**Background**

Universities, schools and keen home users want to write robot software on an ordinary PC and add ordinary PC hardware. They need an indoor mobile robot that drives itself around rooms with a complete PC on board. A specialist maker will sell it through dealers, who fit options and do repairs. It is a middle-priced product, made at 500 a year.

**Goals**

- Take a Mini-ITX mainboard (170 x 170 mm), a disk and an optical drive, and leave at least four free places for 5.25 inch devices (front 148 x 42 mm).
- Carry a camera, a loudspeaker and front lamps.
- Carry 5 kg of the owner's equipment.
- Drive at 0.5 m/s on the level. With its payload, climb an 8 degree ramp and cross a 5 mm door strip from a crawl.
- Turn round in a passage 600 mm wide.
- Notice obstacles ahead and beside it, and stop short of a downward stair at full speed, also when facing down the ramp.
- Run for 2.5 hours at a mean 65 W from its own 12 V supply.
- Let the user cut the drives while the computer runs on.

**Constraints**

- At most 450 mm wide, 550 mm long and 600 mm high.
- At most 30 kg without payload.
- Lifted by hand with the payload aboard: 150 N at each of two grips.
- A knock at full speed against a chair leg or skirting board must leave no damage.
- Dry rooms, with hard floors and short carpet.
- A dealer or owner must reach the computer, and change the batteries with the covers on, using only a screwdriver.
- Tooling must suit the yearly number.

**Design reasoning**

**What the ramp, the strip and the stair ask**

At the limits the robot weighs 35 kg laden. On 8 degrees that pulls back with 35 x 9.81 x 0.139 = 48 N; 2 % rolling resistance adds 7 N. My own sum of the pieces gives about 26 kg against a rated 25, so I check the finished layout with 31 kg laden. A knock at 0.5 m/s then carries 3.9 J.

**Eight bays, and a board too wide for them**

Four free bays, the drives, the loudspeaker and two sets of stair sensors need eight places. One stack of eight at 44 mm pitch is 352 mm high. Above a base that ends near 220 mm it reaches 572 mm, and the 28 mm left under 600 are too few for a deck on 20 mm posts, a 58 mm camera and a cover. I put two stacks of four back to back in a sheet steel tower.

The tower is 149 mm wide inside, so the 170 mm mainboard stands upright in a box beside it. A second box holds the power supplies. Both hinge at their lower outer edges and fold down, held by cords.

**Turning in 600 mm, and keeping grip at the ramp's foot**

With the wheels at one end, a body 470 mm long sweeps about 840 mm. With the wheels in the middle it sweeps about 480 mm, so two driven wheels sit there, with a ball caster 174 mm ahead and another behind.

Two fixed balls would hang the wheels in the air. At the foot of the ramp the front ball stands 174 x tan 8° = 24 mm high, and the line between the balls passes 12 mm above the foot. The front ball therefore rides on a sprung arm that lifts 24.9 mm. At rest it hangs 3 mm clear, so the ramp uses 21.5 mm of that.

Because the ball hangs clear, the spring takes no weight off the tyres on the level. The centre of mass lies an estimated 12 mm behind the axle, so the rear ball carries 12/174 = 7 % and the tyres 93 %.

The spring is 65 mm long at rest, from 98 mm free, and at about 1.6 N/mm gives 54 N; at full lift it gives 93 N. That rights the laden robot when it faces down the ramp.

**Steppers through a 3.4 to 1 belt**

At 35 kg each wheel needs 55 N x 0.051 m / 2 = 1.4 N m. A 57 mm stepper holds 1.26 N m, so driving the wheel directly fails. A geared DC motor would do, but it needs an encoder; a stepper lets the controller count steps.

A toothed belt from 14 to 48 teeth gives 2 N m rated, about as much at full speed, and 3.2 N m peak. With 42 teeth the peak would be 2.8 N m, which only just fails to lift the laden robot over a 5 mm strip. At full speed the motors turn faster by 48/42 and so take 1.9 A instead of 2.2, but the higher ratio makes that up. The belt is 320 mm long; one of 300 would pull the motors down onto the battery. The 102 mm wheels turn at about 95 rpm for 0.5 m/s. The motor slides in slots to tension the belt.

Each wheel runs on two 6000 bearings on a fixed C45 axle, so the motor shaft carries no weight. The axles bolt to a 2 mm steel pan, which also carries the motors and casters.

**Energy low down, in one pack**

Two 12 V 9 Ah lead-acid batteries hold 216 Wh. One lies under the motors and one stands behind them, both strapped to a hatch. Four screws release the hatch, and the pack comes out downward with the covers on. Its plug has slack lead, so it is parted outside the robot.

The drives hang directly on the batteries, which absorb what the motors return in braking. The computer runs through a changeover module that also accepts a mains adapter.

**Seeing a stair in time**

Three infrared sensors in the top front bay look down at 35 degrees from 371.5 mm. Their beams are 650 mm long, within the sensors' 800. The centre one meets the floor 743 mm ahead of the axle, or 569 mm ahead of the front ball. Five more look through the skirt, three forward and one to each side. Three more look back and down from the top rear bay, just as those in front do, or the robot could back down a stair. The sensors' board therefore has eleven inputs.

Facing down the ramp, the arm has about 20 N in hand at the ball, which allows some 0.45 m/s² of braking. Stopping takes 0.5²/(2 x 0.45) = 0.28 m, and leaves more than half a second to react. Backing down the ramp it can brake as hard, as the rear ball is fixed.

**Covers that pull off, and a skirt that doesn't carry the knock**

The head and both body shells sit on ball studs in rubber sockets and pull off by hand. The skirt is screwed on. Lugs strong enough for a knock would be thick and sink the visible face, so a steel rail with a rubber edge stands 0.4 mm behind the skirt's wall, just above its widest line, and leads the blow into the pan.

**Tools for 500 a year**

The skin is injection moulded in ABS, and the clear parts in polycarbonate. Walls are drafted to one pull, and each skirt corner opens diagonally so that its windows need no slides. Front and rear body shells are the same piece, turned half round.

Stamping dies would not pay. Sheet steel parts are laser cut or turret punched and bent, with inside radii of one thickness. The base is powder-coated S235; the tower, deck and boxes are galvanised. Hubs and wheel pulleys are turned aluminium.

Motors, belts, bearings, ball units, batteries, supplies, sensors and hinges are bought.

**Leads that survive a folding box**

Leads enter each box through grommets in its floor, about 35 mm from the hinge line, so opening it moves them little. Leads from above run down between the tower and the boxes, and leave the free bays clear. A sheet guard keeps slack leads out of each belt.

**Order of assembly and service**

Casters, axles, motors, belts and wheels go into the pan, then the rails, the base plate and the skirt. The tower follows, its foot screws driven through holes in its top flanges. Deck, boxes, battery pack and covers come last.

To reach the computer, pull off the covers, turn one latch, fold the box down and undo the four screws of its lid. Two of them then face the tower, about 95 mm away, and need a short screwdriver.

**Check against the brief**

- Size: met, 391 x 470 x 534 mm of 450 x 550 x 600.
- Mass: met as drawn, 25 kg rated and about 26 by my sum, of 30 allowed. The bars, brakes, joined rails and larger batteries named below must fit into the rest.
- PC parts: met, with four free bays. Camera, loudspeaker and lamps are fitted.
- Payload 5 kg: met; it adds 49 N to a deck on eight posts. Midway between posts 168 mm apart, that is only 31 MPa even if just 100 mm of the 2 mm sheet bears it. Equipment taller than the head's inside needs the head cover off.
- Grips: missed. They lie under the head cover, which comes off first. The laden robot then still weighs about 30 kg, so each grip takes the full 150 N, with nothing to spare, although wide windows in the tower's roof and the sensor carriers save 0.45 kg, or 2.2 N at each grip. This acts 60 mm outside the posts; 9 N m over 214 mm of 2 mm sheet is 63 MPa if the full width shares it. Carrying grips should bear four times that, and 252 MPa may bend the sheet: steel bars must run under it from grip to grip across the posts, and its openings for leads must make way. With these, the brakes and all else that it still needs, each grip would take more than 150 N, so as much weight must be saved elsewhere. Where, and the section of the bars, have to be worked out.
- Speed: met, 0.5 m/s.
- Ramp: torque met, 1.4 against 2 N m. Grip is to be tested: at the foot the two balls take most of the weight, and I estimate that the tyres then need a friction of 0.5.
- 5 mm strip: torque met, also when laden. Of 304 N, about 18 N rest on the rear ball and the drive torque shifts 32 N more onto it, so the tyres carry 254 N. Then 254 x 0.432 = 110 N stands against 2 x 3.2/0.051 = 125 N. Grip is to be tested: empty or laden, the tyres must find a friction of 0.48.
- Turning: met, about 480 mm.
- Obstacles and stairs: to be tested. The distances to a stair work on paper both forward and backward. Behind it only the floor is watched, so it can back into an obstacle. The rear skirt has blanked windows for more sensors, whose seats and inputs have yet to be designed.
- Running time: not shown. It asks 163 of 216 Wh, three quarters of the nominal charge. The brakes will draw on it too, as current holds them open. Emptied this fast, lead-acid batteries give only about that share, so larger ones, and room for them, have to be worked out.
- Cutting the drives alone: met, by a switch of its own.
- Knocks: missed between the rails' ends, and to be tested elsewhere. At either end of the robot a flat wall touches the sensor front first, 13 mm outside the skirt; whether its four heels can pass the blow to the tower must be calculated. Nothing backs the skirt between the rails' ends, 88 mm apart, and a blow on a free end may bend the rail. The rails must be joined past the casters; the room for that has to be worked out.
- Service: met with only a screwdriver. The hatch's and the straps' screws have cross recesses, as hexagon sockets would need a key. The robot must be raised or laid on its side to let the pack out.
- Short carpet: to be tested; it rolls harder than the 2 % that I assume.
- Tooling: not shown to suit 500 a year. Only the moulded parts need tools of their own, but these are not costed; quotes for the moulds must settle it.
- Cost: not costed, so a middle price isn't shown; all pieces and the assembly must be priced before release.

Four weak spots stay open. There is no brake, so the robot rolls on a slope without current. Each motor needs a brake that closes without current, and the fuses behind the motors must move to make room. How hard it may bite facing downhill, and how the longer motors go in and out, have to be worked out. There is no emergency stop beyond the main switch and the drives' own switch. A stop button outside must cut the drives and close the brakes; its place is still to be found, as the covers pull off and no bay can be spared. Without encoders, lost steps go unnoticed; a way to detect them must be chosen. Because the front ball hangs clear, hard braking nods the robot about 1 degree onto it, and nothing damps the arm: a damper or gentler braking has to be settled.

You won't find the deck's bars, the joined rails, the larger batteries, the brakes, the stop button and the detection of lost steps in the model that follows. All of them must be made before its release.

design.py (build123d, millimetres) builds the pieces and their assembly, and ends with product, the parts list, where each made piece names the folder of its shop programs. Its other words: bodies: what moves as one, the first standing still; joins: how the copies of a body hold; joints: a tree, each at 0 in the pose drawn; stops: copies that meet at the end of a range; couples: gears, screws, belts and cables; rolls: how it runs on the floor; springs: their two ends; cables: drawn only; order: each copy with the way it comes from, and how far; show: about six seconds of the product at work; along: threaded on before the wire is fixed; slings: cloth or cord fast to two bodies; carries: the load of its use; yearly: how many are made in a year; spec: the ratings, loads, sizes and flows of such a product; drives: what moves each axis; tools: tool points with their payload. Part 1 of 4:

FILE: design.py
"""It faces -y; its own left is +x."""

import math
from functools import cache
from itertools import pairwise

from build123d import *


# ---------------------------------------------------------------- sizes of the skin
HEIGHT = 534
WALL = 3  # of the large mouldings
THIN_WALL = 2  # of the small ones
SEAM = 0.5
DRAFT, SHUT_OFF = 1, 3  # degrees to the pull, of walls and of faces beside which a mould's halves meet
CORNER_R, THIN_CORNER_R, ROOT_R = WALL / 2, THIN_WALL / 2, 0.7  # inside corners between walls, and at the roots of ribs, bosses and low steps

# A crowned face is three places across it and, at three heights, its distance from the robot's middle plane there.
FLANK = ((0, 70, 140), {130: (182.5, 178.5, 171), 280: (181.5, 177.5, 170), 430: (175.5, 171.5, 164)})
CHEEK = ((60, 122, 172), {140: (199, 171, 138.5), 290: (187, 162, 132), 413: (151, 134.5, 114.5)})
NOSE = ((-105, 0, 105), {165: (207.5, 217.5, 207.5), 290: (200.5, 210.5, 200.5), 413: (178.5, 188, 178.5)})
POD_SIDE = ((135, 160, 185), {243: (155, 150.5, 144.5), 320: (160, 152.5, 141.5), 400: (144.5, 139.5, 132)})
BROW = ((-100, 0, 100), {415: (179, 187.5, 179), 480: (155, 162, 155), 535: (98, 104, 98)})
EAR_SIDE = ((-115, 0, 115), {415: (168, 176.5, 168), 450: (162.5, 171, 162.5), 485: (154.5, 163, 154.5)})

# A facet is three points on it.
NOSE_SIDE = ((104.5, -178, 413), (123, -134, 413), (106.5, -204, 226))
NOSE_CHIN = ((106.5, -204, 226), (122, -170.5, 223), (54, -214.5, 169.5))
POD_ROOF = ((110, -174, 399), (137, -174, 389), (124, -134, 401))
POD_FLOOR = ((117, -186, 246), (144, -186, 249), (153, -150, 243))
POD_JAMB = ((106, -174, 395), (111, -186, 248), (102, -134, 395))
POD_FRONT = ((110, -174, 395), (140, -174, 395), (110, -187, 245))
HEAD_CHEEK = ((104.5, -178.5, 415), (123, -134, 415), (102, -113, 523))
HEAD_SIDE = ((114, -100, 494), (114, 100, 494), (101, 0, 523))
HEAD_EAVE = ((101, -100, 523), (101, 100, 523), (76, 0, 530.5))
EAR_FRONT = ((123, -134, 415), (168, -116, 415), (157, -90, 483))
EAR_ROOF = ((111, -100, 496), (111, 100, 496), (160, 0, 483))
LENS_ROOF = ((54, -215, 170), (76, -193, 180), (172, -138.5, 171))
LAMP_BACK = ((71, -177, 136), (169, -137.5, 136), (71, -177, 170))
LAMP_END = ((58, -216, 136), (71, -177, 136), (58, -216, 170))

SHELL_TOP, SHELL_FOOT = 413, 147.5
SHELL_HEM = ((0, 182), (49, 182), (50, 170), (54, 170), (76, 179), (172, 168), (210, 168))  # x, z of the lower edge in front
SEAM_THINNER = 0.2  # taken off the inside of the wall at the seam, which so leans more than the flank
HEM_LEAD_IN = 2  # chamfer behind the two points of that edge
CORNER_Y, CORNER_X = 134, 168  # where that edge steps down to the shoulder of the skirt; the shell slides past outside CORNER_X
BAY_MOUTH = {-183: (74.8, 217, 395), -223: (79.5, 212, 397)}  # y: half width, sill, lintel
BAY_RIM_Y = -181  # where its walls end
FLANK_DENTS, DENT_Y, DENT_DEPTH = ((378.5, 400.5), (163, 185)), (43, 100), 1.2
PANEL_OUTLINE = ((374, 189), (89, 371), (97.5, 285), (98.5, 197), (28, 28))  # top and bottom; upper corner, waist, lower corner; radii above and below
PANEL_GAP = 1.6
PANEL_PADS = (((347.5, 304), (67, 347), (69.5, 325), (71, 304), (6, 3)), ((262, 215), (74, 262), (74.5, 240), (73, 221), (3, 12)))
DOOR_T, DOOR_SUNK, DOOR_TAB, DOOR_PIVOT_D, DOOR_PLAY = 1.5, 3.2, (367, 379), 3, 0.8
DOOR_SWING_PLAY = 1.2  # more at the free edge, which swings out past the pod's leaning rim
DOOR_PIN, DOOR_BOSS_D = (2.8, 3), 4  # diameter and length; the shoulder behind each pin
DOOR_FINGER, DOOR_SLOT, DOOR_NIB = (18, 2.5), 1, (3, 4.4)  # length and height of both spring fingers; the nib along its finger and across
NIB_PRESS, SHOULDER_PRESS = 0.2, 0.4  # how far the upper and the lower finger are bent when the door is shut
DOOR_OPEN, DOOR_SWING, DOOR_REACH = 68, 112, 82
STUD_X, STUD_Z, STUD_BOSS_Y = 87, (222, 368), 176
SHELL_STUDS = [(x, z) for x in (STUD_X, -STUD_X) for z in STUD_Z]
BOSS_D, STUD_PILOT, STUD_THREAD = 8, 3.3, 8  # M4

HEAD_FOOT, CROWN, CROWN_R = 415, 531.9, 2000
VISOR_X, VISOR_Y, VISOR_Z, VISOR_LAP = 12, -52, 433, 4
BOND, VISOR_BOND = 0.1, 0.15  # gaps for the glue; the visor's also takes its inside corners over the head's ridges
HEAD_TROUGHS = ((64, 20, 525, 14), (46, 60, 519, 6))  # half width, y at which it begins, floor at the rear, run of its banks
HEAD_VENTS, HEAD_VENT_PITCH = 13, 6.4
HEAD_GROOVES = ((-56, -90, 0), (-72, -90, -68))  # x, from y, to y
HEAD_STUDS, HEAD_BOSS_Z = [(x, y) for x in (132, -132) for y in (-88, 88)], 470

# Each quarter of the skirt is three arcs in plan: centre and radius.
SKIRT_FRONT, SKIRT_CORNER, SKIRT_SIDE = ((0, 283.5), 505), ((-24.5, 25), 256), ((-245.5, 0), 441)
SKIRT_FOOT, SKIRT_KNEE, SKIRT_SHOULDER = 35, 58, 135
SKIRT_TUCK, SKIRT_LEAN, SKIRT_SHELF = 16, 2, 11
SKIRT_SEAM_X = 55
SKIRT_PULL = 48  # degrees from straight ahead at which the corner moulds open
WINDOW_Z, WINDOW, WINDOW_BEVEL = 108, (31, 12), 3
KNOCKOUT_SLIT, KNOCKOUT_BRIDGE = 1, 2.4  # round the blank in a window that has no sensor
WINDOWS = {"front": (SKIRT_FRONT, 0), "cheek": (SKIRT_CORNER, 26), "corner": (SKIRT_CORNER, 46), "side": (SKIRT_SIDE, 85.5)}  # arc, bearing
SKIRT_DENT = (SKIRT_SIDE, 76.5)
CASTER_NOTCH, WHEEL_NOTCH = (49, 42, 44), (66, 56, 39)  # half widths below and above, top
SCOOP = ((-222, 139), (-203, 158), (-188, 182))  # y, z of its floor
SCOOP_HALF, SCOOP_VENTS, SCOOP_VENT_PITCH = (47.5, 42), 17, 4.6
LAMP_SILL, LAMP_Z, LAMP_ALONG, LAMP_RIM, LAMP_DEPTH = 136, 153, (23, 66), (41, 29), 9
LENS_PULL = 46  # degrees from straight ahead at which the lens moulds open
GATE_POCKET = (7, 0.8)  # width and depth; in the sill, for the vestige of the lens's gate
LENS_NOTCHES, LENS_NOTCH = ((19.1, 146), (50.4, 144), (50.4, 161)), (4.5, 8)  # bearing and height of each; width and height
PLATE_Z, PLATE_T = 130, 2  # underside of the base plate
LUG_W, LUG_DRAFT, LUG_TAIL, RIB = 16, 0.0095, 16, 1.3
GUSSET_ROOT_R = 0.5  # small, so that the skin does not sink over it
LUG_HOLE, SLEEVE_FLANGE = 6, (11, 1)  # a flanged steel sleeve in each lug takes the screw's load
CORNER_LUGS, CENTRE_LUGS = ((162, -68), (105, -153)), ((-41, -189), (41, -189))

UP = (Align.CENTER, Align.CENTER, Align.MIN)
DOWN = (Align.CENTER, Align.CENTER, Align.MAX)
CUT, KEEP = Mode.SUBTRACT, Mode.INTERSECT
BOTH = (1, -1)
FAR = 300


# ---------------------------------------------------------------- features that the pieces share
def tan(degrees):
    return math.tan(math.radians(degrees))


def bearing_of(degrees):
    """The level direction so many degrees from straight ahead toward the robot's left."""
    return Vector(0, -1, 0).rotate(Axis.Z, degrees)


def across(y):
    """Sketches in x and z at y; extrusions go toward the front."""
    return Plane.XZ.offset(-y)


def block(xs, ys, zs, mode=Mode.ADD):
    with Locations((sum(xs) / 2, sum(ys) / 2, sum(zs) / 2)):
        Box(*(abs(b - a) for a, b in (xs, ys, zs)), mode=mode)


def rod(plane, places, d, length, mode=Mode.ADD):
    """Cylinders that stand on a plane; a negative length goes into it."""
    with Locations(plane), Locations(*places):
        Cylinder(d / 2, abs(length), align=UP if length > 0 else DOWN, mode=mode)


def outline(plane, points, radius=0):
    with BuildSketch(plane) as sketch:
        Polygon(*points, align=None)
        if radius:
            fillet(sketch.vertices(), radius)
    return sketch.sketch


def prism(plane, points, length, mode=Mode.ADD, radius=0):
    extrude(outline(plane, points, radius), length, dir=plane.z_dir, mode=mode)


def pair(u):
    return -u, u


def oblong(xs, ys):
    return [(xs[0], ys[0]), (xs[1], ys[0]), (xs[1], ys[1]), (xs[0], ys[1])]


def centred(width, height):
    return oblong((-width / 2, width / 2), (-height / 2, height / 2))


def mirrored(half):
    """A whole outline from its half at x >= 0."""
    return [*half, *((-x, y) for x, y in reversed(half) if x)]


def turned(profile, mode=Mode.ADD, at=(0, 0)):
    """Revolves a profile of (radius, z) about an upright axis."""
    revolve(outline(Plane((*at, 0), x_dir=(1, 0, 0), z_dir=(0, -1, 0)), profile), Axis((*at, 0), (0, 0, 1)), mode=mode)


def taper(first, second, mode=Mode.ADD):
    loft([first.face(), second.face()], ruled=True, mode=mode)


def parabola(places, values, at):
    return sum(v * math.prod((at - q) / (p - q) for q in places if q != p) for p, v in zip(places, values))


def reach(face, u, z, wall=0):
    """How far a crowned face stands out at u and z, less a wall that is measured square to it."""
    places, rows = face

    def skin(u, z):
        return parabola(rows, [parabola(places, row, u) for row in rows.values()], z)

    return skin(u, z) - wall * math.hypot(1, skin(u + 0.5, z) - skin(u - 0.5, z), skin(u, z + 0.5) - skin(u, z - 0.5))


def crowned(face, wall, us, zs, place, mirror_about=None, back=0):
    """The solid behind a crowned face, lofted through three arcs. place turns (u, reach) into (x, y)."""
    sections = []
    for z in (zs[0], sum(zs) / 2, zs[1]):
        arc = [Vector(*place(u, reach(face, u, z, wall)), z) for u in (us[0], sum(us) / 2, us[1])]
        if mirror_about:
            other = [p - mirror_about.z_dir * 2 * p.dot(mirror_about.z_dir) for p in arc]
            edges = [Edge.make_line(arc[2], other[2]), Edge.make_three_point_arc(*other[::-1]), Edge.make_line(other[0], arc[0])]
        else:
            feet = [arc[2], *(Vector(*place(u, back), z) for u in us[::-1]), arc[0]]
            edges = [Edge.make_line(a, b) for a, b in zip(feet, feet[1:])]
        sections.append(Wire([Edge.make_three_point_arc(*arc), *edges]))
    return Solid.make_loft(sections)


def facet(points, inside, wall=0, sx=1, sy=1):
    """The plane through three points, facing away from a point inside and moved in by a wall."""
    a, b, c, inside = (Vector(sx * x, sy * y, z) for x, y, z in (*points, inside))
    normal = (b - a).cross(c - a).normalized()
    normal *= math.copysign(1, normal.dot(a - inside))
    return Plane(a - normal * wall, z_dir=normal)


def trim(*planes):
    for plane in planes:
        split(bisect_by=plane, keep=Keep.BOTTOM)


def ahead(x, distance):
    return x, -distance


def beside(y, distance):
    return distance, -y


def creases(shape, hollow, least=30):
    """The edges at which the faces of a solid turn by more than so many degrees: its inside corners if hollow, else its ridges."""
    sides = {}
    for face in shape.faces():
        for edge in face.edges().filter_by(lambda edge: edge.length > 0.01):
            sides.setdefault(edge, []).append((face.normal_at(edge @ 0.5), edge % 0.5))
    turns = {edge: (met[0][0], met[-1][0], met[0][1]) for edge, met in sides.items()}
    return ShapeList(edge for edge, (a, b, way) in turns.items() if a.get_angle(b) > least and (a.cross(b).dot(way) < 0) == hollow)


def hollows(body, where=lambda at: True, least=30):
    """Inside corners of an outer body, chosen by where their middles lie."""
    return creases(body.part, True, least).filter_by(lambda edge: where(edge @ 0.5))


def ridges(body, where=lambda at: True, least=30):
    """Ridges of a room, which are the inside corners of its moulding."""
    return creases(body.part, False, least).filter_by(lambda edge: where(edge @ 0.5))


def roots(body):
    """The ridges that the last cut left on a room: there a rib, boss or wall stands on the moulding."""
    new = set(body.edges(Select.NEW))
    return ShapeList(edge for edge in ridges(body) if edge in new)


def moulding(outside, room):
    """A moulded piece is its outer body less the room that the core takes."""
    add(outside)
    add(room, mode=CUT)


# ---------------------------------------------------------------- body shell
@cache
def flanks(wall, zs=(110, 440)):
    return crowned(FLANK, wall, (-12, 240), zs, beside, Plane.YZ)


def leaning_flanks(wall):
    """At the seam the flanks lean too little for a mould's halves to meet on them. These steeper ones stand out of them for the last 12 mm."""
    plans = {z: mirrored([(reach(FLANK, 0, z, wall) + SEAM_THINNER + y * tan(SHUT_OFF), y) for y in (5, -28)]) for z in (110, 275, 440)}
    return Solid.make_loft([Wire.make_polygon([(x, y, z) for x, y in plan]) for z, plan in plans.items()])


def pod(wall, front):
    """The housing round a switch door."""
    inside = (130, -150, 320)
    with BuildPart() as body:
        add(crowned(POD_SIDE, wall, (105, 200), (225, 420), beside, back=90))
        trim(*(facet(f, inside, wall) for f in (POD_ROOF, POD_FLOOR, POD_JAMB)), facet(POD_FRONT, inside, front))
    return body.part


@cache
def torso(wall):
    """The front half: cheeks, the nose round the bays and two pods, between the flanks."""
    with BuildPart() as nose:
        add(crowned(NOSE, wall, (-140, 140), (121, 429), ahead, back=100))
        trim(*(facet(f, (0, -150, 300), wall, sx) for f in (NOSE_SIDE, NOSE_CHIN) for sx in BOTH))
    with BuildPart() as body:
        add(crowned(CHEEK, wall, (0, 200), (120, 430), ahead, back=-10))
        add(pod(wall, -wall))
        mirror(about=Plane.YZ)
        add(nose.part)
        add(flanks(wall), mode=KEEP)
    return body.part


def bay_mouth(grow, ys):
    rows = list(BAY_MOUTH.items())
    for y in ys:
        share = (y - rows[0][0]) / (rows[1][0] - rows[0][0])
        half, sill, lintel = (a + share * (b - a) for a, b in zip(rows[0][1], rows[1][1]))
        yield outline(across(y), oblong((-half - grow, half + grow), (sill - grow, lintel + grow)), THIN_CORNER_R + grow)


def cushion(x, shape, grow=0):
    """A square with bowed sides and round corners, on the robot's side."""
    (top, bottom), *side, radii = shape
    upper, waist, lower = ((y + grow, z + grow * way) for (y, z), way in zip(side, (1, 0, -1)))
    with BuildSketch(Plane.YZ.offset(x)) as sketch:
        with BuildLine():
            for sy in BOTH:
                ThreePointArc(*((sy * y, z) for y, z in (upper, waist, lower)))
            for (y, z), middle in ((upper, top + grow), (lower, bottom - grow)):
                if middle == z:
                    Line((-y, z), (y, z))
                else:
                    ThreePointArc((-y, z), (0, middle), (y, z))
        make_face()
        for corner, radius in zip((upper, lower), radii):
            fillet([sketch.vertices().sort_by_distance((sy * corner[0], corner[1], 0))[0] for sy in BOTH], radius + grow)
    return sketch.sketch


def door_plane():
    """The middle of the left front door: x across it, y along its hinge line, z out of the shell."""
    front, jamb = (facet(f, (130, -150, 320), w) for f, w in ((POD_FRONT, DOOR_SUNK), (POD_JAMB, WALL + 2.5)))
    hinge = front.intersect(jamb)
    way = hinge.direction * math.copysign(1, hinge.direction.Z)
    middle = hinge.position + way * ((320 - hinge.position.Z) / way.Z)
    return Plane(middle, x_dir=way.cross(front.z_dir), z_dir=front.z_dir)


@cache
def shell_outside():
    with BuildPart() as body:
        add(torso(0))
        fillet(hollows(body, lambda at: SHELL_FOOT < at.Z < SHELL_TOP + 5), CORNER_R)
        trim(across(-SEAM / 2).reverse(), Plane((0, 0, SHELL_TOP + 0.8), z_dir=(0, -tan(0.6), 1)), Plane((0, 0, SHELL_FOOT), z_dir=(0, -tan(0.6), -1)))
        prism(across(-CORNER_Y), mirrored([*SHELL_HEM, (SHELL_HEM[-1][0], 100)]), 100, CUT)
        taper(*bay_mouth(0, (-175, -225)), CUT)
        for sx in BOTH:
            for low, high in FLANK_DENTS:
                ends = [(y, reach(FLANK, y, (low + high) / 2) - depth, lip) for y, depth, lip in zip(DENT_Y, (DENT_DEPTH, 0), (0, 1))]
                lean = (reach(FLANK, DENT_Y[0], high) - reach(FLANK, DENT_Y[0], low)) / 2
                taper(*(outline(across(-y), [(sx * (x - lean), low - lip), (sx * 190, low - lip), (sx * 190, high + lip), (sx * (x + lean), high + lip)]) for y, x, lip in ends), CUT)
            notch = facet(POD_FRONT, (130, -150, 320), DOOR_SUNK + DOOR_T / 2)
            back = notch.origin.Y + (DOOR_TAB[1] - notch.origin.Z) * -notch.z_dir.Z / notch.z_dir.Y
            prism(across(back + 0.1), oblong((sx * 128, sx * 150), (DOOR_TAB[0] - 1.5, DOOR_TAB[1] + 1.5)), 12, CUT)
    return body.part


def hem_lead_in(skin, start, end, sx):
    """Chamfers the inner edge of a stretch of the hem, so that the shell rides up onto the skirt."""
    along = (Vector(end) - Vector(start)).normalized()
    inward, sections = Vector(-along.Y, along.X), []
    for wall, rise in ((WALL - HEM_LEAD_IN, 0), (WALL + 4, HEM_LEAD_IN + 4)):
        plane, more = facet(skin, (0, -150, 300), wall, sx), rise / 3
        ends = (Vector(start) - along * more, Vector(end) + along * more)
        corners = [*(p + inward * rise for p in ends), *(p - inward * (1 + more) for p in ends[::-1])]
        sections.append(outline(plane, [plane.to_local_coords(plane.intersect(Axis((sx * p.X, 0, p.Y), (0, 1, 0)))) for p in corners]))
    taper(*sections)


@cache
def shell_room():
    point = [(x, -reach(NOSE, x, z), z) for x, z in SHELL_HEM[1:4]]
    with BuildPart() as body:
        add(torso(WALL))
        fillet(ridges(body, lambda at: SHELL_FOOT < at.Z < SHELL_TOP and at.Y < -DENT_Y[1]).filter_by(lambda edge: edge.length > 30), CORNER_R)  # but for the short ones beside the doors' pins
        add(leaning_flanks(WALL))
        for skin, (start, end) in zip((point, point, NOSE_CHIN), pairwise(SHELL_HEM[1:5])):
            for sx in BOTH:
                hem_lead_in(skin, start, end, sx)
        taper(*bay_mouth(WALL - 0.5, (BAY_RIM_Y, -225)), CUT)
        fillet(roots(body), CORNER_R)
        with Locations(across(-STUD_BOSS_Y)), Locations(*SHELL_STUDS):  # bosses for the ball studs
            Cone(BOSS_D / 2, BOSS_D / 2 + 0.4, 40, align=UP, mode=CUT)
        fillet(roots(body), ROOT_R)
        for x, z in SHELL_STUDS:
            with Locations(across(-STUD_BOSS_Y) * Pos(x, z)):
                Cone(STUD_PILOT / 2, STUD_PILOT / 2 - 0.3, reach(NOSE, x, z, WALL) - STUD_BOSS_Y, align=UP)
    return body.part


def panel_openings():
    with BuildPart() as openings:
        for sx in BOTH:
            extrude(cushion(sx * 160, PANEL_OUTLINE), 30, dir=(sx, 0, 0))
    return openings.part


def stud_holes(plane, places):
    rod(plane, places, 4, STUD_THREAD + 1.5, CUT)
    rod(plane, places, STUD_PILOT, STUD_THREAD + 3, CUT)


def door_pivots(sx):
    """The hinge line of a front door."""
    plane = door_plane()
    return Axis(*(Vector(sx * v.X, v.Y, v.Z) for v in (plane.origin, plane.y_dir)))


def make_body_shell():
    with BuildPart() as shell:
        moulding(shell_outside(), shell_room())
        add(panel_openings(), mode=CUT)
        stud_holes(across(-STUD_BOSS_Y), SHELL_STUDS)
        for sx in BOTH:
            hinge = door_pivots(sx)
            rod(Plane(hinge.position, z_dir=hinge.direction).offset(-DOOR_REACH), [(0, 0)], DOOR_PIVOT_D, 2 * DOOR_REACH, CUT)
    return shell.part


def make_switch_door():
    """Smoked, and alike on both faces, so that it serves left and right. It is bowed to bring its round pins into the pod.
    The pod's roof falls toward its rim: the nib on the upper finger rides 0.5 over that, clicks in behind it, and lets go at 1 N.
    The lower finger presses the pins' shoulders into their holes with 1 N, so that the door stays where it is left."""
    plane, (length, high), (pin_d, pin_length) = door_plane(), DOOR_FINGER, DOOR_PIN
    gap = section(pod(WALL + DOOR_PLAY, -WALL), plane, mode=Mode.PRIVATE)
    face = plane.to_local_coords(gap).face()
    corners = sorted(((round(v.X, 1), round(v.Y, 1)) for v in face.vertices()), key=lambda p: p[1])
    (inner_low, outer_low), (inner_high, outer_high) = sorted(corners[:2]), sorted(corners[-2:])
    waist = face.edges().sort_by(Axis.X)[-1] @ 0.5
    outer_low, waist, outer_high = ((x - DOOR_SWING_PLAY, y) for x, y in (outer_low, (round(waist.X, 1), round(waist.Y)), outer_high))
    tab = [z - plane.origin.Z for z in DOOR_TAB]
    # each finger's frame: at its free end, x along the door's edge and y into the door
    upper, lower = (Plane(tip, x_dir=Vector(root) - Vector(tip), z_dir=(0, 0, 1)) for tip, root in ((outer_high, inner_high), (inner_low, outer_low)))
    shoulder = upper.from_local_coords((length + 4.5, 0))  # from here the top runs level, so that it swings clear of the sloping roof
    with BuildPart() as door:
        with BuildSketch(Plane.XY.offset(-DOOR_T / 2)):
            with BuildLine():
                Polyline(outer_high, shoulder, (inner_high[0], shoulder.Y), inner_low, outer_low)
                ThreePointArc(outer_low, waist, outer_high)
            make_face()
            Polygon(*oblong((10, outer_high[0] + 10), tab), align=None)
        extrude(amount=DOOR_T)
        for finger in (upper, lower):
            prism(finger.offset(-DOOR_T), oblong((-4, length), (high, high + DOOR_SLOT)), 2 * DOOR_T, CUT)
        under_roof = Axis(plane.from_local_coords(upper.origin), plane.from_local_coords(upper.y_dir) - plane.origin)
        clear = (facet(POD_ROOF, (130, -150, 320), WALL).intersect(under_roof) - under_roof.position).length
        nib, root = (-round(clear + NIB_PRESS, 1), 0), (high / 2, DOOR_T / 2)
        prism(Plane(upper.from_local_coords((0.5, 0)), x_dir=upper.y_dir, z_dir=upper.x_dir), [nib, (0, DOOR_NIB[1] / 2), root, (root[0], -root[1]), (0, -DOOR_NIB[1] / 2)], DOOR_NIB[0])
        for way, wall, press in ((1, POD_ROOF, 0), (-1, POD_FLOOR, SHOULDER_PRESS)):
            inside = facet(wall, (130, -150, 320), WALL)
            mouth = abs(plane.to_local_coords(inside.intersect(Axis(plane.origin, plane.y_dir))).Y)
            seat = round(mouth - DOOR_PIVOT_D / 2 * tan(inside.z_dir.get_angle(plane.y_dir * way)) + press, 1)  # where the cone meets the hole's edge
            r, boss, end = pin_d / 2, DOOR_BOSS_D / 2, round(mouth + pin_length, 1)
            cone = [(radius, seat + DOOR_PIVOT_D / 2 - radius) for radius in (boss, r)]
            profile = [(0, cone[0][1] - 2), (boss, cone[0][1] - 2), *cone, (r, end - 0.4), (r - 0.4, end), (0, end)]
            revolve(outline(Plane.XY, [(x, way * y) for x, y in profile]), Axis.Y)
    return door.part


# ---------------------------------------------------------------- side panel
BOX_X = (91, 167)  # inner and outer face of a side box
PANEL_SCREWS = [(y, z) for y in (-52, 52) for z in (240, 325)]


def panel_face(wall):
    whole = ((-110, 0, 110), {z: tuple(reach(FLANK, abs(y), z) - (y == 0) * 0.5 for y in (-110, 0, 110)) for z in FLANK[1]})
    return crowned(whole, wall, (-115, 115), (170, 395), beside, back=150)


def panel_body(wall):
    with BuildPart() as body:
        for shape, sunk, grow in ((PANEL_OUTLINE, 1, -PANEL_GAP), *((pad, -0.4, 0.6) for pad in PANEL_PADS)):
            with BuildPart(mode=Mode.PRIVATE) as step:
                taper(cushion(BOX_X[1] - 5 * bool(wall), shape, grow - wall), cushion(186, shape, grow - wall - 0.7))
                add(panel_face(sunk + wall), mode=KEEP)
                if wall:
                    fillet(ridges(step, lambda at: at.X > BOX_X[1]), THIN_CORNER_R if sunk > 0 else ROOT_R)
            add(step.part)
        if not wall:
            fillet(hollows(body), ROOT_R)
    return body.part


@cache
def panel_outside():
    return panel_body(0)


@cache
def panel_room():
    with BuildPart() as body:
        add(panel_body(THIN_WALL + 0.5))
        with Locations(Plane.YZ.offset(BOX_X[1])), Locations(*PANEL_SCREWS):
            Cone(3, 3.3, 16, align=UP, mode=CUT)
        fillet(roots(body), ROOT_R)
        rod(Plane.YZ.offset(BOX_X[1]), PANEL_SCREWS, 2.3, 9.3)
    return body.part


def make_side_panel():
    with BuildPart() as panel:
        moulding(panel_outside(), panel_room())
    return panel.part


# ---------------------------------------------------------------- head
def ear(wall, sx=1):
    with BuildPart() as body:
        add(crowned(EAR_SIDE, wall, (-160, 160), (400, 510), lambda y, x: (sx * x, y), back=85))
        trim(facet(EAR_ROOF, (130, 0, 440), wall, sx), *(facet(EAR_FRONT, (130, 0, 440), wall, sx, sy) for sy in BOTH))
    return body.part


@cache
def skull(wall, radius=0):
    with BuildPart() as body:
        add(crowned(BROW, wall, (-160, 160), (400, 540), ahead, Plane.XZ))
        rod(across(FAR), [(0, CROWN - CROWN_R)], 2 * (CROWN_R - wall), 2 * FAR, KEEP)
        trim(*(facet(HEAD_CHEEK, (0, 0, 440), wall, sx, sy) for sx in BOTH for sy in BOTH), *(facet(f, (0, 0, 440), wall, sx) for f in (HEAD_SIDE, HEAD_EAVE) for sx in BOTH))
        if radius:
            fillet(ridges(body, lambda at: at.Z > HEAD_FOOT), radius)
    return body.part


def head_body(wall, ears, radius=0):
    with BuildPart() as body:
        add(skull(wall, radius))
        add(ears)
        for half, start, floor, bank in HEAD_TROUGHS:
            ends = ((start - 60, CROWN + 60 * (CROWN - floor) / (120 - start)), (180, floor - 60 * (CROWN - floor) / (120 - start)))
            taper(*(outline(across(y), mirrored([(half + wall / 3, z - wall), (half + wall / 3 + 3 * bank, z - wall + 24)])) for y, z in ends), CUT)
    return body.part


def visor_field(grow):
    """The corner of the head that the visor takes."""
    with BuildPart() as body:
        taper(*(outline(Plane.XY.offset(z), oblong((VISOR_X - grow - lean, 190), (-220, VISOR_Y + grow + lean))) for z, lean in ((VISOR_Z - grow, 0), (545, 2))))
        add(ear(-0.4 - VISOR_LAP + grow), mode=CUT)
    return body.part


@cache
def head_outside():
    with BuildPart() as body:
        add(head_body(0, [ear(0, sx) for sx in BOTH]))
        fillet(hollows(body), CORNER_R)
        trim(Plane.XY.offset(HEAD_FOOT).reverse())
        add(visor_field(0), mode=CUT)
        for k in range(HEAD_VENTS):
            x = (k - (HEAD_VENTS - 1) / 2) * HEAD_VENT_PITCH
            taper(*(outline(Plane.XY.offset(z), oblong((x - w, x + w), (102 - w, 130 + w))) for z, w in ((500, 1.2), (530, 1.8))), CUT)
        for x, start, end in HEAD_GROOVES:
            z = CROWN - x**2 / (2 * CROWN_R)
            prism(across(end), [(x, z - 0.9), (x + 3, z + 1), (x - 3, z + 1)], end - start, CUT)
    return body.part


def head_boss(x, y):
    """For a ball stud, with gussets to the two walls beside it."""
    with BuildPart() as boss:
        for run in ((x, 0, 0), (0, y, 0)):
            way = Plane((x, y, HEAD_BOSS_Z + 1), x_dir=run)
            taper(*(outline(way.offset(z), oblong((2.5, 40), pair(RIB / 2 + z * LUG_DRAFT))) for z in (0, 24)))
        with Locations(Plane((x, y, HEAD_BOSS_Z), x_dir=(math.copysign(1, x), math.copysign(1, y), 0))):
            Cone(BOSS_D / 2, BOSS_D / 2 + 0.3, 25, align=UP)
        fillet(hollows(boss, lambda at: at.Z > HEAD_BOSS_Z + 2), THIN_CORNER_R)
    return boss.part


@cache
def head_room():
    with BuildPart() as ears:  # the left front quarter, mirrored twice
        add(ear(WALL))
        fillet(ridges(ears, lambda at: at.Z > HEAD_FOOT and at.X > 100), CORNER_R)
        add(head_boss(*HEAD_STUDS[0]), mode=CUT)
        fillet(roots(ears), ROOT_R)
        trim(Plane.XZ.reverse())
        mirror(about=Plane.XZ)
        mirror(about=Plane.YZ)
    with BuildPart() as body:
        add(head_body(WALL, ears.part, CORNER_R))
        fillet(ridges(body, lambda at: at.Z > HEAD_BOSS_Z + 30), CORNER_R)  # along the troughs
        with Locations(Plane.XY.offset(HEAD_BOSS_Z)), Locations(*HEAD_STUDS):
            Cone(STUD_PILOT / 2, STUD_PILOT / 2 - 0.2, 17, align=UP)
    return body.part


def make_head_cover():
    with BuildPart() as cover:
        moulding(head_outside(), head_room())
        stud_holes(Plane.XY.offset(HEAD_BOSS_Z), HEAD_STUDS)
    return cover.part


@cache
def visor_outside():
    with BuildPart() as body:
        add(skull(CROWN - HEIGHT))
        add(visor_field(VISOR_LAP), mode=KEEP)
    return body.part


def visor_room():
    return skull(-VISOR_BOND, THIN_CORNER_R)


def make_visor():
    with BuildPart() as visor:
        moulding(visor_outside(), visor_room())
    return visor.part


# ---------------------------------------------------------------- skirt
def skirt_radius(arc, z):
    return arc[1] - SKIRT_LEAN * (z - SKIRT_KNEE) / (SKIRT_SHOULDER - SKIRT_KNEE)


def drum(arc, wall, shelf=False, mode=Mode.ADD):
    """One arc of the skirt: tucked in below the knee, and at the sides drawn in above the shoulder too."""
    tuck, slope = SKIRT_TUCK / (SKIRT_KNEE - SKIRT_FOOT), SKIRT_SHELF / (SHELL_FOOT - SKIRT_SHOULDER)
    knee, shoulder = SKIRT_KNEE + 0.32 * wall, SKIRT_SHOULDER - 0.38 * wall
    rim = [(skirt_radius(arc, z) - wall, z) for z in (knee, shoulder if shelf else 230)]
    rim = [(rim[0][0] - tuck * (knee + 10), -10), *rim, *[(rim[1][0] - slope * (230 - shoulder), 230)] * shelf]
    turned([(0, -10), *rim, (0, 230)], mode, arc[0])


def window_plane(arc, degrees):
    """On the skirt at a sensor window, facing out, x level."""
    way = bearing_of(degrees)
    return Plane(Vector(*arc[0], WINDOW_Z) + way * skirt_radius(arc, WINDOW_Z), x_dir=bearing_of(degrees + 90), z_dir=way)


def window_recess(plane, wall):
    grow = 0.4 * wall
    sizes = ((-WINDOW_BEVEL - wall, grow), (2, grow + wall + WINDOW_BEVEL + 2))
    taper(*(outline(plane.offset(z), centred(WINDOW[0] + 2 * g, WINDOW[1] + 2 * g)) for z, g in sizes), CUT)


def window_opening(plane, pull, blanked=False):
    """Through the floor of the recess, the way the mould opens. A blank is left on two bridges, to be broken out."""
    slant = pull.dot(plane.x_dir) / pull.dot(plane.z_dir)
    ends = [(plane.offset(z - WINDOW_BEVEL) * Pos(slant * z, 0), less) for z, less in ((0.5, 0), (-5, 0.4))]
    if not blanked:
        return taper(*(outline(end, centred(*(size - 0.4 - 2 * less for size in WINDOW))) for end, less in ends), CUT)
    for sx in BOTH:
        slits = []
        for end, less in ends:
            (a, b), w, c = (size / 2 - 0.2 - less / 2 for size in WINDOW), KNOCKOUT_SLIT - less, (KNOCKOUT_BRIDGE + less) / 2
            half = [(c, b), (a, b), (a, -b), (c, -b), (c, w - b), (a - w, w - b), (a - w, b - w), (c, b - w)]
            slits.append(outline(end, [(sx * x, y) for x, y in half]))
        taper(*slits, CUT)


def lugs(room, places, pull, plate_edge):
    """Lugs that are screwed up against the base plate, each with two gussets under it."""
    for place in places:
        plane = Plane((*place, PLATE_Z - WALL), x_dir=pull.cross(Vector(0, 0, -1)), z_dir=pull)
        ends = []
        for s, deep in ((-LUG_TAIL, 5), (50, 62)):
            outer, inner = LUG_W / 2 + s * LUG_DRAFT, LUG_W / 2 - RIB - s * LUG_DRAFT
            with BuildSketch(plane.offset(s)) as end:
                Polygon(*mirrored([(outer, WALL + (s - plate_edge) * LUG_DRAFT), (outer, -deep), (inner, -deep), (inner, (2 - s) * LUG_DRAFT)]), align=None)
                fillet(end.vertices().filter_by(lambda corner: corner.Y > -deep / 2), THIN_CORNER_R)
            ends.append(end.sketch)
        taper(*ends, CUT)
        fillet(roots(room), GUSSET_ROOT_R)


def lug_holes(places):
    rod(Plane.XY.offset(PLATE_Z - WALL - 1), places, LUG_HOLE, WALL + 2, CUT)


def lamp_plane():
    """The back wall of a lamp recess, facing out, x level and toward the robot's side."""
    start, end = (Vector(x, y, LAMP_Z) for x, y, _ in LAMP_BACK[:2])
    return Plane(start, x_dir=end - start, z_dir=(end - start).cross(Vector(0, 0, 1)))


def lamp_recess(wall):
    inside = (110, -190, 160)
    with BuildPart() as body:
        block((40, 200), (-240, -110), (120, 240))
        sill = Plane((110, -191, LAMP_SILL - wall), z_dir=-bearing_of(SKIRT_PULL) * tan(DRAFT) - Vector(0, 0, 1))
        trim(facet(LAMP_BACK, inside, -wall), facet(LAMP_END, inside, -wall), sill)
        fillet(ridges(body).filter_by(lambda edge: edge.distance_to(LAMP_BACK[0]) < 3 * WALL), CORNER_R + wall)
    return body.part


def lens_gate():
    """Under the middle of the lens's wall, where it stands out farthest."""
    return Vector(*SKIRT_CORNER[0], LAMP_SILL) + bearing_of(LENS_PULL) * (skirt_radius(SKIRT_CORNER, LAMP_SILL) - THIN_WALL / 2)


def corner_body(wall, lamps):
    with BuildPart() as front:
        drum(SKIRT_CORNER, wall)
        if lamps:
            add(lamp_recess(wall), mode=CUT)
            if wall:
                fillet(ridges(front, lambda at: SKIRT_KNEE + WALL < at.Z < SKIRT_SHOULDER), CORNER_R)
        else:
            trim(facet(LENS_ROOF, (100, -150, 100), wall))
    with BuildPart() as body:
        drum(SKIRT_SIDE, wall, shelf=True)
        if wall:
            fillet(ridges(body, lambda at: SKIRT_KNEE + WALL < at.Z < SKIRT_SHOULDER), CORNER_R)
        add(flanks(wall, (125, 230)))
        add(front.part, mode=KEEP)
        for name in ("cheek", "corner", "side"):
            window_recess(window_plane(*WINDOWS[name]), wall * 2 / 3)
    return body.part


def under_shell():
    """Fills the space below the body shell's lower edge."""
    far, low = SHELL_HEM[-1]
    step = [(far, 0), (far, SHELL_FOOT - SEAM), (CORNER_X, SHELL_FOOT - SEAM), (CORNER_X, low - SEAM)]
    prism(across(-CORNER_Y - SEAM), [(0, 0), *step, *((x, z - SEAM) for x, z in SHELL_HEM[-3::-1])], 100)


def shoulder_plane():
    """The top of the skirt under the shell's side, drafted toward the core."""
    return Plane((CORNER_X, -CORNER_Y, SHELL_FOOT - SEAM - 0.1), z_dir=Vector(0, 0, 1) - bearing_of(SKIRT_PULL) * tan(0.6))


@cache
def corner_outside(lamps):
    with BuildPart() as field:
        block((0, 210), (-CORNER_Y - SEAM, 0), (0, FAR))
        trim(shoulder_plane())
        under_shell()
        block((SKIRT_SEAM_X + SEAM / 2, FAR), (-FAR, -SEAM / 2), (SKIRT_FOOT, FAR), KEEP)
        low, high, top = WHEEL_NOTCH
        prism(Plane.YZ.offset(150), [(0, 30), (-low - 10, 30), (-low, SKIRT_FOOT), (-high, top), (0, top)], 60, CUT)
    with BuildPart() as body:
        add(corner_body(0, lamps))
        add(field.part, mode=KEEP)
        dent = window_plane(*SKIRT_DENT)
        taper(*(outline(dent.offset(z) * Rot(0, 1.5, 0), centred(36 + 2 * z, 20 + 2 * z)) for z in (-1, 2)), CUT)
        pull = bearing_of(SKIRT_PULL)
        for name in ("cheek", "corner", "side"):
            window_opening(window_plane(*WINDOWS[name]), pull, blanked=not lamps)
        if lamps:
            for along in LAMP_ALONG:
                with BuildSketch(lamp_plane().offset(1) * Pos(along + 1.5, 0), mode=Mode.PRIVATE) as hole:
                    Ellipse(LAMP_RIM[0] / 2 - 2, LAMP_RIM[1] / 2 - 2.5)
                extrude(hole.sketch, 7, dir=-pull, mode=CUT)
            gate, (wide, deep) = Plane(lens_gate(), x_dir=bearing_of(SKIRT_PULL + 90), z_dir=pull), GATE_POCKET
            taper(*(outline(gate.offset(s), centred(wide + s / 10, 2 * deep + s / 10), GUSSET_ROOT_R) for s in pair(THIN_WALL)), CUT)
    return body.part


@cache
def corner_room(lamps):
    with BuildPart() as body:
        add(corner_body(WALL, lamps))
        lugs(body, CORNER_LUGS, bearing_of(SKIRT_PULL), 12)
    return body.part


def skirt_corner(lamps, right):
    with BuildPart() as corner:
        moulding(corner_outside(lamps), corner_room(lamps))
        lug_holes(CORNER_LUGS)
        if right:
            mirror(about=Plane.YZ, mode=Mode.REPLACE)
    return corner.part


def make_skirt_front_left():
    return skirt_corner(lamps=True, right=False)


def make_skirt_front_right():
    return skirt_corner(lamps=True, right=True)


def make_skirt_rear_right():
    return skirt_corner(lamps=False, right=False)  # turned half round in the robot


def make_skirt_rear_left():
    return skirt_corner(lamps=False, right=True)


def centre_body(wall):
    (y0, z0), knee, (y2, z2) = SCOOP
    with BuildPart() as scoop:
        rise = (z2 - knee[1]) / (y2 - knee[0])
        floor = [(y + 0.8 * wall, z - 0.7 * wall) for y, z in ((y0, z0), knee, (y2 + 60 / rise, z2 + 60))]
        prism(Plane.YZ.offset(-60), [*floor, (-240, floor[2][1]), (-240, floor[0][1])], 120)
        prism(Plane.XY, mirrored([(SCOOP_HALF[0] + wall + 5, y0 - 18), (SCOOP_HALF[1] + wall - 12, y2 + 43)]), FAR, KEEP)
    with BuildPart() as body:
        drum(SKIRT_FRONT, wall)
        block((-100, 100), (-FAR, -100), (-FAR, FAR), KEEP)
        add(scoop.part, mode=CUT)
        window_recess(window_plane(*WINDOWS["front"]), wall * 2 / 3)
    return body.part


@cache
def centre_outside(sensor):
    half = SKIRT_SEAM_X - SEAM / 2
    with BuildPart() as body:
        add(centre_body(0))
        fillet(hollows(body, lambda at: at.Z > SCOOP[0][1], 55), CORNER_R)
        (_, top), (inner, _), (leg, foot) = SHELL_HEM[:3]
        edge = [(half, foot - SEAM), (leg - SEAM, foot - SEAM), (inner - SEAM, top - SEAM)]
        taper(*(outline(across(y), mirrored([(half, SKIRT_FOOT), *((x - less * (x < half), z - less) for x, z in edge)])) for y, less in ((-170, 0), (-225, 0.6))), KEEP)
        low, high, notch = CASTER_NOTCH
        prism(across(-150), mirrored([(low, SKIRT_FOOT), (high, notch)]), 100, CUT)
        for k in range(SCOOP_VENTS):
            x = (k - (SCOOP_VENTS - 1) / 2) * SCOOP_VENT_PITCH
            taper(*(outline(across(y), oblong((x - w, x + w), (169 - w, 177 + w))) for y, w in ((-180, 0.85), (-205, 1.15))), CUT)
        window_opening(window_plane(*WINDOWS["front"]), bearing_of(0), blanked=not sensor)
    return body.part


@cache
def centre_room():
    with BuildPart() as body:
        add(centre_body(WALL))
        fillet(ridges(body, lambda at: abs(at.X) < SKIRT_SEAM_X and at.Y < SCOOP[1][0] and SKIRT_SHOULDER < at.Z < 200), CORNER_R)
        lugs(body, CENTRE_LUGS, bearing_of(0), 6)
    return body.part


def skirt_centre(sensor):
    with BuildPart() as centre:
        moulding(centre_outside(sensor), centre_room())
        lug_holes(CENTRE_LUGS)
    return centre.part


def make_skirt_front():
    return skirt_centre(sensor=True)


def make_skirt_rear():
    return skirt_centre(sensor=False)


def lens_body(wall):
    with BuildPart() as body:
        drum(SKIRT_CORNER, wall)
        block((20, 210), (-240, -100), (110, 210), KEEP)
        trim(facet(LENS_ROOF, (100, -150, 100), wall))
    return body.part


@cache
def lens_outside():
    with BuildPart() as field:
        under_shell()
    with BuildPart() as body:
        add(lens_body(0))
        add(field.part, mode=KEEP)
        add(lamp_recess(-BOND), mode=KEEP)
        for degrees, z in LENS_NOTCHES:
            place = Plane(Vector(*SKIRT_CORNER[0], z) + bearing_of(degrees) * skirt_radius(SKIRT_CORNER, z), x_dir=bearing_of(LENS_PULL + 90), z_dir=bearing_of(LENS_PULL))
            taper(*(outline(place.offset(s), centred(*(size + s / 10 for size in LENS_NOTCH))) for s in pair(5)), CUT)
    return body.part


def lens_room():
    return lens_body(THIN_WALL)


def lamp_lens(right):
    with BuildPart() as lens:
        moulding(lens_outside(), lens_room())
        if right:
            mirror(about=Plane.YZ, mode=Mode.REPLACE)
    return lens.part


def make_lamp_lens_left():
    return lamp_lens(right=False)


def make_lamp_lens_right():
    return lamp_lens(right=True)


LED_D, LAMP_FLANGE = 5, 2


def bowl(rows):
    """An oval bowl through rows of (z, share of the rim's size, less so much)."""
    sections = []
    for z, share, less in rows:
        with BuildSketch(Plane.XY.offset(z)) as sketch:
            Ellipse(*(share * size / 2 - less for size in LAMP_RIM))
        sections.append(sketch.sketch.face())
    loft(sections)


@cache
def reflector_outside():
    with BuildPart() as body:
        bowl([(-LAMP_DEPTH, 0.36, 0), (-5, 0.62, 0), (0.5, 0.8, 0)])
        bowl([(0, 0.995, 0), (LAMP_FLANGE, 1, 0)])
    return body.part


@cache
def reflector_room():
    with BuildPart() as body:
        bowl([(1.5 - LAMP_DEPTH, 0.36, 1.2), (-4.2, 0.62, 1.7), (2.5, 0.9, 1.9)])
        rod(Plane.XY.offset(-LAMP_DEPTH), [(0, 0)], LED_D + 0.1, 3)
    return body.part


def make_lamp_reflector():
    with BuildPart() as reflector:
        moulding(reflector_outside(), reflector_room())
    return reflector.part


# ---------------------------------------------------------------- bay fronts: z = 0 is the bottom of the bay
BAY_PITCH, BAY_LOW, BEZEL = 44, 219.5, (148, 42.5)  # 5.25 inch bay
BAY_Z = [BAY_LOW + k * BAY_PITCH for k in range(4)]
BAY_HOLES_Y, BAY_HOLES_Z = (58.3, 137.5), (10, 21.8)  # 5.25 inch side holes
BEZEL_Y, BEZEL_DEEP = 190, 9
TOWER_X = 74.5  # inner face of a tower wall
CLIP_Y, CLIP_Z, CLIP_W, BARB = 150, 21, 10, 1.2
CLIP_WINDOW = (7, 7.5)  # in the tower walls; a clip has narrowed to 6.6 at its barb
HEEL_X, HEEL_Y, HEEL_Z, HEEL_W = 78.5, 160.5, (2.3, 40.2), 4.4
GUIDE_PLAY, GUIDE_Y, WEB_X, WEB_Z, WEB_T = 0.2, 153, 56, (1, 41.5), 1.9
HOOD_FRONT = ((0, -235, 37), (50, -235, 37), (0, -216, 0))
HOOD_SIDE = ((44, -235, 37), (73, -214, 37), (62, -199, 0))
HOOD_ROOF = ((0, -235, 37), (50, -235, 37), (0, -190, 43.5))
HOOD_CORNERS = (((74, -206, 25), (74, -186, 42.5), (63, -221, 39)), ((74, -206, 25), (74, -186, 0), (62, -199, 0)))
HOOD_RECESS, RECESS_HALF = ((0, -233.5, 34), (20, -233.5, 34), (0, -198, 0)), {-190: 23, -245: 25.5}  # its floor; y: half width
DROP_TILT, DROP_YAW = 35, 36  # the beams meet the floor at 650 mm, within the sensors' 800
DROP_SENSORS = ((0, -212, 20), (56, -206, 20))  # middle of the lens face: centre one, left one


def drop_planes():
    """The lens faces of the three drop sensors, looking along z."""
    centre, (x, y, z) = DROP_SENSORS
    for place, yaw in ((centre, 0), ((x, y, z), DROP_YAW), ((-x, y, z), -DROP_YAW)):
        level = bearing_of(yaw + 90)
        yield Plane(place, x_dir=level, z_dir=bearing_of(yaw).rotate(Axis((0, 0, 0), level), DROP_TILT))


def bezel(wall, front):
    back = BEZEL_DEEP - BEZEL_Y
    ends = [(y, wall + (back - y) * tan(0.6)) for y in (back + wall / 2, front + wall)]
    taper(*(outline(across(y), oblong((less - BEZEL[0] / 2, BEZEL[0] / 2 - less), (less, BEZEL[1] - less))) for y, less in ends))


def clip_band(end, z=CLIP_Z, wide=CLIP_W, draft=SHUT_OFF):
    """The height that a pair of clips or heels takes, narrowing from the bezel to y = end."""
    root = BEZEL_DEEP - BEZEL_Y - 1
    less = (end - root) * tan(draft)
    with BuildPart() as band:
        prism(Plane.YZ.offset(-FAR), [(root, z - wide / 2), (end, z - wide / 2 + less), (end, z + wide / 2 - less), (root, z + wide / 2)], 2 * FAR)
    return band.part


def clips():
    """Two arms with barbs snap into windows of the tower walls. Four heels stop on their flanges; each is braced by a web,
    and ends in a tongue that guides the front between the walls."""
    root, face, guide = BEZEL_DEEP - BEZEL_Y - 1, BEZEL[0] / 2, TOWER_X - GUIDE_PLAY
    arm = [(face - THIN_WALL, root), (face, root), (face + 0.35, -CLIP_Y), (TOWER_X + BARB, -CLIP_Y), (face - 0.3, 6 - CLIP_Y), (face - 1.5, 6 - CLIP_Y)]
    heel = [(face - THIN_WALL, root), (face, root), (HEEL_X, -HEEL_Y), (guide, -HEEL_Y), (guide - 0.05, -GUIDE_Y - 2.5), (guide - 0.9, -GUIDE_Y), (face - 1.5, -GUIDE_Y)]
    web = [(WEB_X, root), (face - 1.2, root), (face - 1.2, -HEEL_Y)]
    heels = ((heel, clip_band(-GUIDE_Y, z, HEEL_W, DRAFT)) for z in HEEL_Z)
    webs = ((web, clip_band(-GUIDE_Y, z, WEB_T, 0.6)) for z in WEB_Z)
    with BuildPart() as arms:
        for shape, band in ((arm, clip_band(6 - CLIP_Y)), *heels, *webs):
            with BuildPart():
                for sx in BOTH:
                    prism(Plane.XY, [(sx * x, y) for x, y in shape], BEZEL[1])
                add(band, mode=KEEP)
        fillet(hollows(arms, lambda at: WEB_T / 2 < at.Z < BEZEL[1] - WEB_T / 2 and at.Y < -HEEL_Y - 5), GUSSET_ROOT_R)
    return arms.part


@cache
def blank_outside():
    with BuildPart() as body:
        bezel(0, -BEZEL_Y)
        add(clips())
    return body.part


@cache
def blank_room():
    with BuildPart() as body:
        bezel(THIN_WALL, -BEZEL_Y)
        fillet(ridges(body, lambda at: at.Y < BEZEL_DEEP - BEZEL_Y), THIN_CORNER_R)
    return body.part


def make_bay_blank():
    with BuildPart() as blank:
        moulding(blank_outside(), blank_room())
    return blank.part

def hood(wall):
    inside = (0, -190, 20)
    with BuildPart() as recess:
        prism(Plane.XY.offset(-5), mirrored([(half + wall, y) for y, half in RECESS_HALF.items()]), BEZEL[1])
        trim(facet(HOOD_RECESS, (0, -240, 0), -wall))
        fillet(ridges(recess, lambda at: 0 < at.Z < BEZEL[1] / 2 and at.Y > min(RECESS_HALF) + 1), THIN_CORNER_R + wall)
    with BuildPart() as body:
        bezel(wall, -240)
        trim(facet(HOOD_FRONT, inside, wall), facet(HOOD_ROOF, inside, wall), *(facet(f, inside, wall, sx) for f in (HOOD_SIDE, *HOOD_CORNERS) for sx in BOTH))
        if wall:
            fillet(ridges(body, lambda at: at.Y < BEZEL_DEEP - BEZEL_Y), THIN_CORNER_R)
        add(recess.part, mode=CUT)
        if wall:
            fillet(roots(body), ROOT_R)
    return body.part


@cache
def fascia_outside():
    with BuildPart() as body:
        add(hood(0))
        add(clips())
        side = BEZEL[0] / 2 - THIN_WALL - THIN_CORNER_R  # the outer windows stay off the side walls
        for plane in drop_planes():
            corners = [plane.from_local_coords((u, v, 4.5)) for u, v in centred(31, 11.5)]
            prism(across(-192), [(max(-side, min(side, round(p.X, 1))), round(p.Z, 1)) for p in corners], 50, CUT)
    return body.part


@cache
def fascia_room():
    return hood(THIN_WALL)


def make_sensor_fascia():
    with BuildPart() as fascia:
        moulding(fascia_outside(), fascia_room())
    return fascia.part


# ---------------------------------------------------------------- sheet metal: every inside radius is one thickness
# Screws that carry the frame go into clinch nuts; light parts go into tapped sheet, by three threads or so
M3, M4, M3_CLEAR, M4_CLEAR = 3, 4, 3.4, 4.5
TAPPING_PILOT, STANDOFF_HOLE, WIDE_STANDOFF_HOLE, M3_CLINCH, M4_CLINCH = 2.3, 4.2, 5.4, 4.2, 5.4
HALF_TURN = Rot(0, 0, 180)


def level(z):
    return Plane.XY.offset(z)


def upright(x):
    """Sketches in y and z at x; extrusions go toward the robot's left."""
    return Plane.YZ.offset(x)


def grid(us, vs):
    return [(u, v) for u in us for v in vs]


def square(middle, pitch):
    return grid(*((c - p / 2, c + p / 2) for c, p in zip(middle, pitch)))


def holes(plane, places, d, deep=6):
    """Through a sheet that lies at the plane."""
    rod(plane.offset(-deep / 2), places, d, deep, CUT)


def windows(plane, places, width, height, radius=0, deep=6):
    with BuildSketch(plane.offset(-deep / 2)) as sketch, Locations(*places):
        if radius >= min(width, height) / 2:
            SlotOverall(max(width, height), min(width, height), rotation=90 * (height > width))
        elif radius:
            RectangleRounded(width, height, radius)
        else:
            Rectangle(width, height)
    extrude(sketch.sketch, deep, dir=plane.z_dir, mode=CUT)


def bent(plane, path, t, length):
    """A bent strip: the path runs along one face, and the metal lies to its left."""
    points = [Vector(p) for p in path]
    ways = [(b - a).normalized() for a, b in pairwise(points)]
    lefts = [Vector(-w.Y, w.X) for w in ways]
    other = [p + (m + n) * (t / (1 + m.dot(n))) for p, m, n in zip(points, [lefts[0], *lefts], [*lefts, lefts[-1]])]
    with BuildSketch(plane) as sketch:
        Polygon(*points, *other[::-1], align=None)
        for p, q, (a, b) in zip(points[1:], other[1:], pairwise(ways)):
            for corner, radius in zip((p, q) if a.cross(b).Z > 0 else (q, p), (2 * t, t)):
                fillet(sketch.vertices().sort_by_distance(corner)[0], radius)
    extrude(sketch.sketch, length, dir=plane.z_dir)


def flange(start, end, out, up, t, length, angle=90, relief=1.5):
    """Folds a flange toward up. start and end lie on the outer corner line of the bend; out points off the sheet."""
    start, end, out, up = (Vector(v) for v in (start, end, out, up))
    plane = Plane(start, x_dir=out, z_dir=out.cross(up))
    span = (end - start).dot(plane.z_dir)
    plane, span, root = plane.offset(min(span, 0)), abs(span), 2 * t * tan(angle / 2)
    prism(plane, oblong((-root, length), (0, t)), span, CUT)
    for side in (-relief * t, span) if relief else ():
        prism(plane.offset(side), oblong((-root - t, length), (0, t)), relief * t, CUT)
    tip = Vector(length, 0).rotate(Axis.Z, angle)
    bent(plane, [(-root - t / 2, 0), (0, 0), (tip.X, tip.Y)], t, span)


# ---------------------------------------------------------------- drive
WHEEL_D, WHEEL_X, AXLE_Z = 102, (121, 145), 51
RIM_D, DISH_D, DISH_DEEP, SLEEVE_D = 86, 72, 8, 34
HUB_HOLES, HUB_HOLE_D, HUB_HOLE_R = 6, 15, 26
TYRE_GROOVES, TYRE_GROOVE, TYRE_PEG = (127, 142), (3, 1.5), (6, 4)  # x of their outer sides; width and depth; diameter and depth
PULLEY_SCREWS = [Vector(0, 24).rotate(Axis.Z, 120 * k) for k in range(3)]
BEARING = (10, 26, 8)  # 6000-2Z
BEARING_X = (103, WHEEL_X[1] - DISH_DEEP - BEARING[2])
SLEEVE_X = BEARING_X[0]
AXLE_FLANGE, AXLE_WASHER = (34, 3.5), (9, 28, 3)  # ISO 7094
DOWEL, DOWEL_R = (4, 5), 12  # ISO 2338: it keeps the axle from turning with its nut
BELT_PITCH, BELT_LENGTH, BELT_X, BELT_T = 5, 320, (108, 117), 1.7  # HTD 5M
TEETH = (14, 48)
PITCH_D = [n * BELT_PITCH / math.pi for n in TEETH]
TIP_D = [d - 1.14 for d in PITCH_D]
GROOVE_R, GROOVE_DEEP = 1.6, 2.2  # round-bottomed HTD groove
TOOTH_R = 0.5  # HTD 5M: the round on each side of a tooth's tip
SLACK = 2 * BELT_LENGTH - math.pi * sum(PITCH_D)
MOTOR_Z = AXLE_Z + round((SLACK + math.sqrt(SLACK**2 - 8 * (PITCH_D[1] - PITCH_D[0]) ** 2)) / 8, 1)
MOTOR, MOTOR_HOLES, MOTOR_PILOT, MOTOR_SHAFT = (57, 56), 47.1, 38.1, (6.35, 21)  # NEMA 23
MOTOR_FLANGE, MOTOR_HOLE_D, MOTOR_CORNER = 5, 5, 15  # its plain holes take screws and nuts; the stack's flat corners keep the nuts from turning
WHEEL_PULLEY_W, TENSION = 14, 4
BELT_GUARD_T, BELT_GUARD_X, BELT_GUARD_Y, BELT_GUARD_Z = 1.2, (100.5, 125), 42, 144
CLIP_GROOVE = (8, 1.05)  # DIN 6799

# ---------------------------------------------------------------- base
PAN_T, PAN_X, PAN_Y, PAN_Z = 2, 98, 118, 28
END_SCREWS, GUARD_SCREWS = (grid(pair(109), pair(y)) for y in (105, 58))
PAN_SCREWS = END_SCREWS + GUARD_SCREWS
PAN_WINDOW, PAN_OPENING = ((68, 92), (36, 36)), (79, -86)  # y, z and size in the walls; half width and front edge in the floor, which is open to the rear
# Both 12 V 9 Ah batteries are strapped to the hatch, and come out with it as one pack: one lies on its side under the motors, one stands behind them.
# That puts the robot's centre of mass 12 mm behind the axle, and 93 % of its weight on the tyres.
BATTERY, BATTERY_PLAY, BATTERIES_MEET = (151, 65, 94), 0.7, 70
PACK_Y = (BATTERIES_MEET - BATTERY[2] - BATTERY_PLAY, BATTERIES_MEET + BATTERY[1] + BATTERY_PLAY)
TERMINAL_X, TERMINAL_Y, TERMINAL_HIGH, FASTON = 68, 22, 6, (6.3, 0.8, 11)  # 6.3 Faston tabs, lying flat and pointing inward
BOOT_X, BOOT = 54.5, (9.5, 5, 14)  # the barrel of an insulated flag receptacle; its width, height and the barrel's length
STRAP_T, STRAP_X, STRAP_W, STRAP_FOOT, STRAP_GAP, PAD = 2, 32, 14, 17, 4, (12, 44)
STRAP_SCREWS_Y, PAD_Y = (PACK_Y[0] - 10, PACK_Y[1] + 10), (BATTERIES_MEET - BATTERY[2] / 2, BATTERIES_MEET + BATTERY[1] / 2)
STRAP_Z = [PAN_Z + high + STRAP_GAP for high in BATTERY[1:]]  # its underside over each battery
FUSE_Y = -8
HATCH_X, HATCH_FRONT, HATCH_SIDE, HATCH_SCREWS = 93, -58, ((-34, 96), 18), grid(pair(86), (-46, 108))  # HATCH_SIDE: ends and height of its rims
PACK_SOCKET, PACK_SOCKET_Z, PACK_SOCKET_SCREWS, PACK_POLES = (16, 8.4), 40, 25, 7.2  # XT60
CASTER_Y, BALL_D, CASTER_D, CASTER_Z, CASTER_STUD = 174, 45, 60, (17, 57), (16, 26)  # ball transfer unit with an M16 stud
FORK_T, FORK_LIP, FORK_FLANGE, FORK_NOSE = 3, 20, 26, ((38, -182), (14, -194))
FORK_TOP = CASTER_Z[1] + FORK_T
ARM_LIP, BRIDGE_LIP, BRIDGE_PLAY = -124, -140, 0.5  # the play on each side is more than the brake's scatter and the powder take
PIVOT, STOP = (-46, 47.5), (-102, 52)  # y, z in a fork
ARM_X, ARM_Z, PIN_D, BUSH_D, BUSH_FLANGE = 94, (33, 59.5), 8, 11, 1.4
# On the level the arm lies on its lower stop, and holds the front ball just clear of the floor, so that its spring takes no weight off the tyres.
BALL_CLEAR, ARM_RANGE = 3, (0, 11)  # about 2 when the tyres give; degrees: 24.9 mm of lift, of which the foot of an 8 degree ramp takes 21.5
ARM_PINS = [(y, z + BALL_CLEAR) for y, z in (PIVOT, STOP)]
# Laden and facing down 8 degrees, the robot leans on the ball with 42 N, and with 82 N at full lift; the arm gives 62 and 93 N, so it always rights itself.
# It takes 0.45 m/s2 of braking there, and 2 m/s2 on the level, without giving. Empty, the tyres need a friction of 0.2 on the ramp, 0.5 at its foot and on a 5 mm strip.
# Nothing damps the arm, so none of this changes with the speed.
SPRING_D, SPRING_WIRE, SPRING_COILS, SPRING_FREE = 35, 2.4, 6, 98  # 54 N at rest, 93 N at full lift
SEAT_T, SPIGOT = 2, (29, 12)
SPRING_Z = (FORK_TOP + BALL_CLEAR, PLATE_Z - SEAT_T)
BUMPER_Z, BUMPER_T, BUMPER_TAB, BUMPER_SCREWS = 62, 2, ((88, PAN_Y), 28), grid((95, 111), (82,))
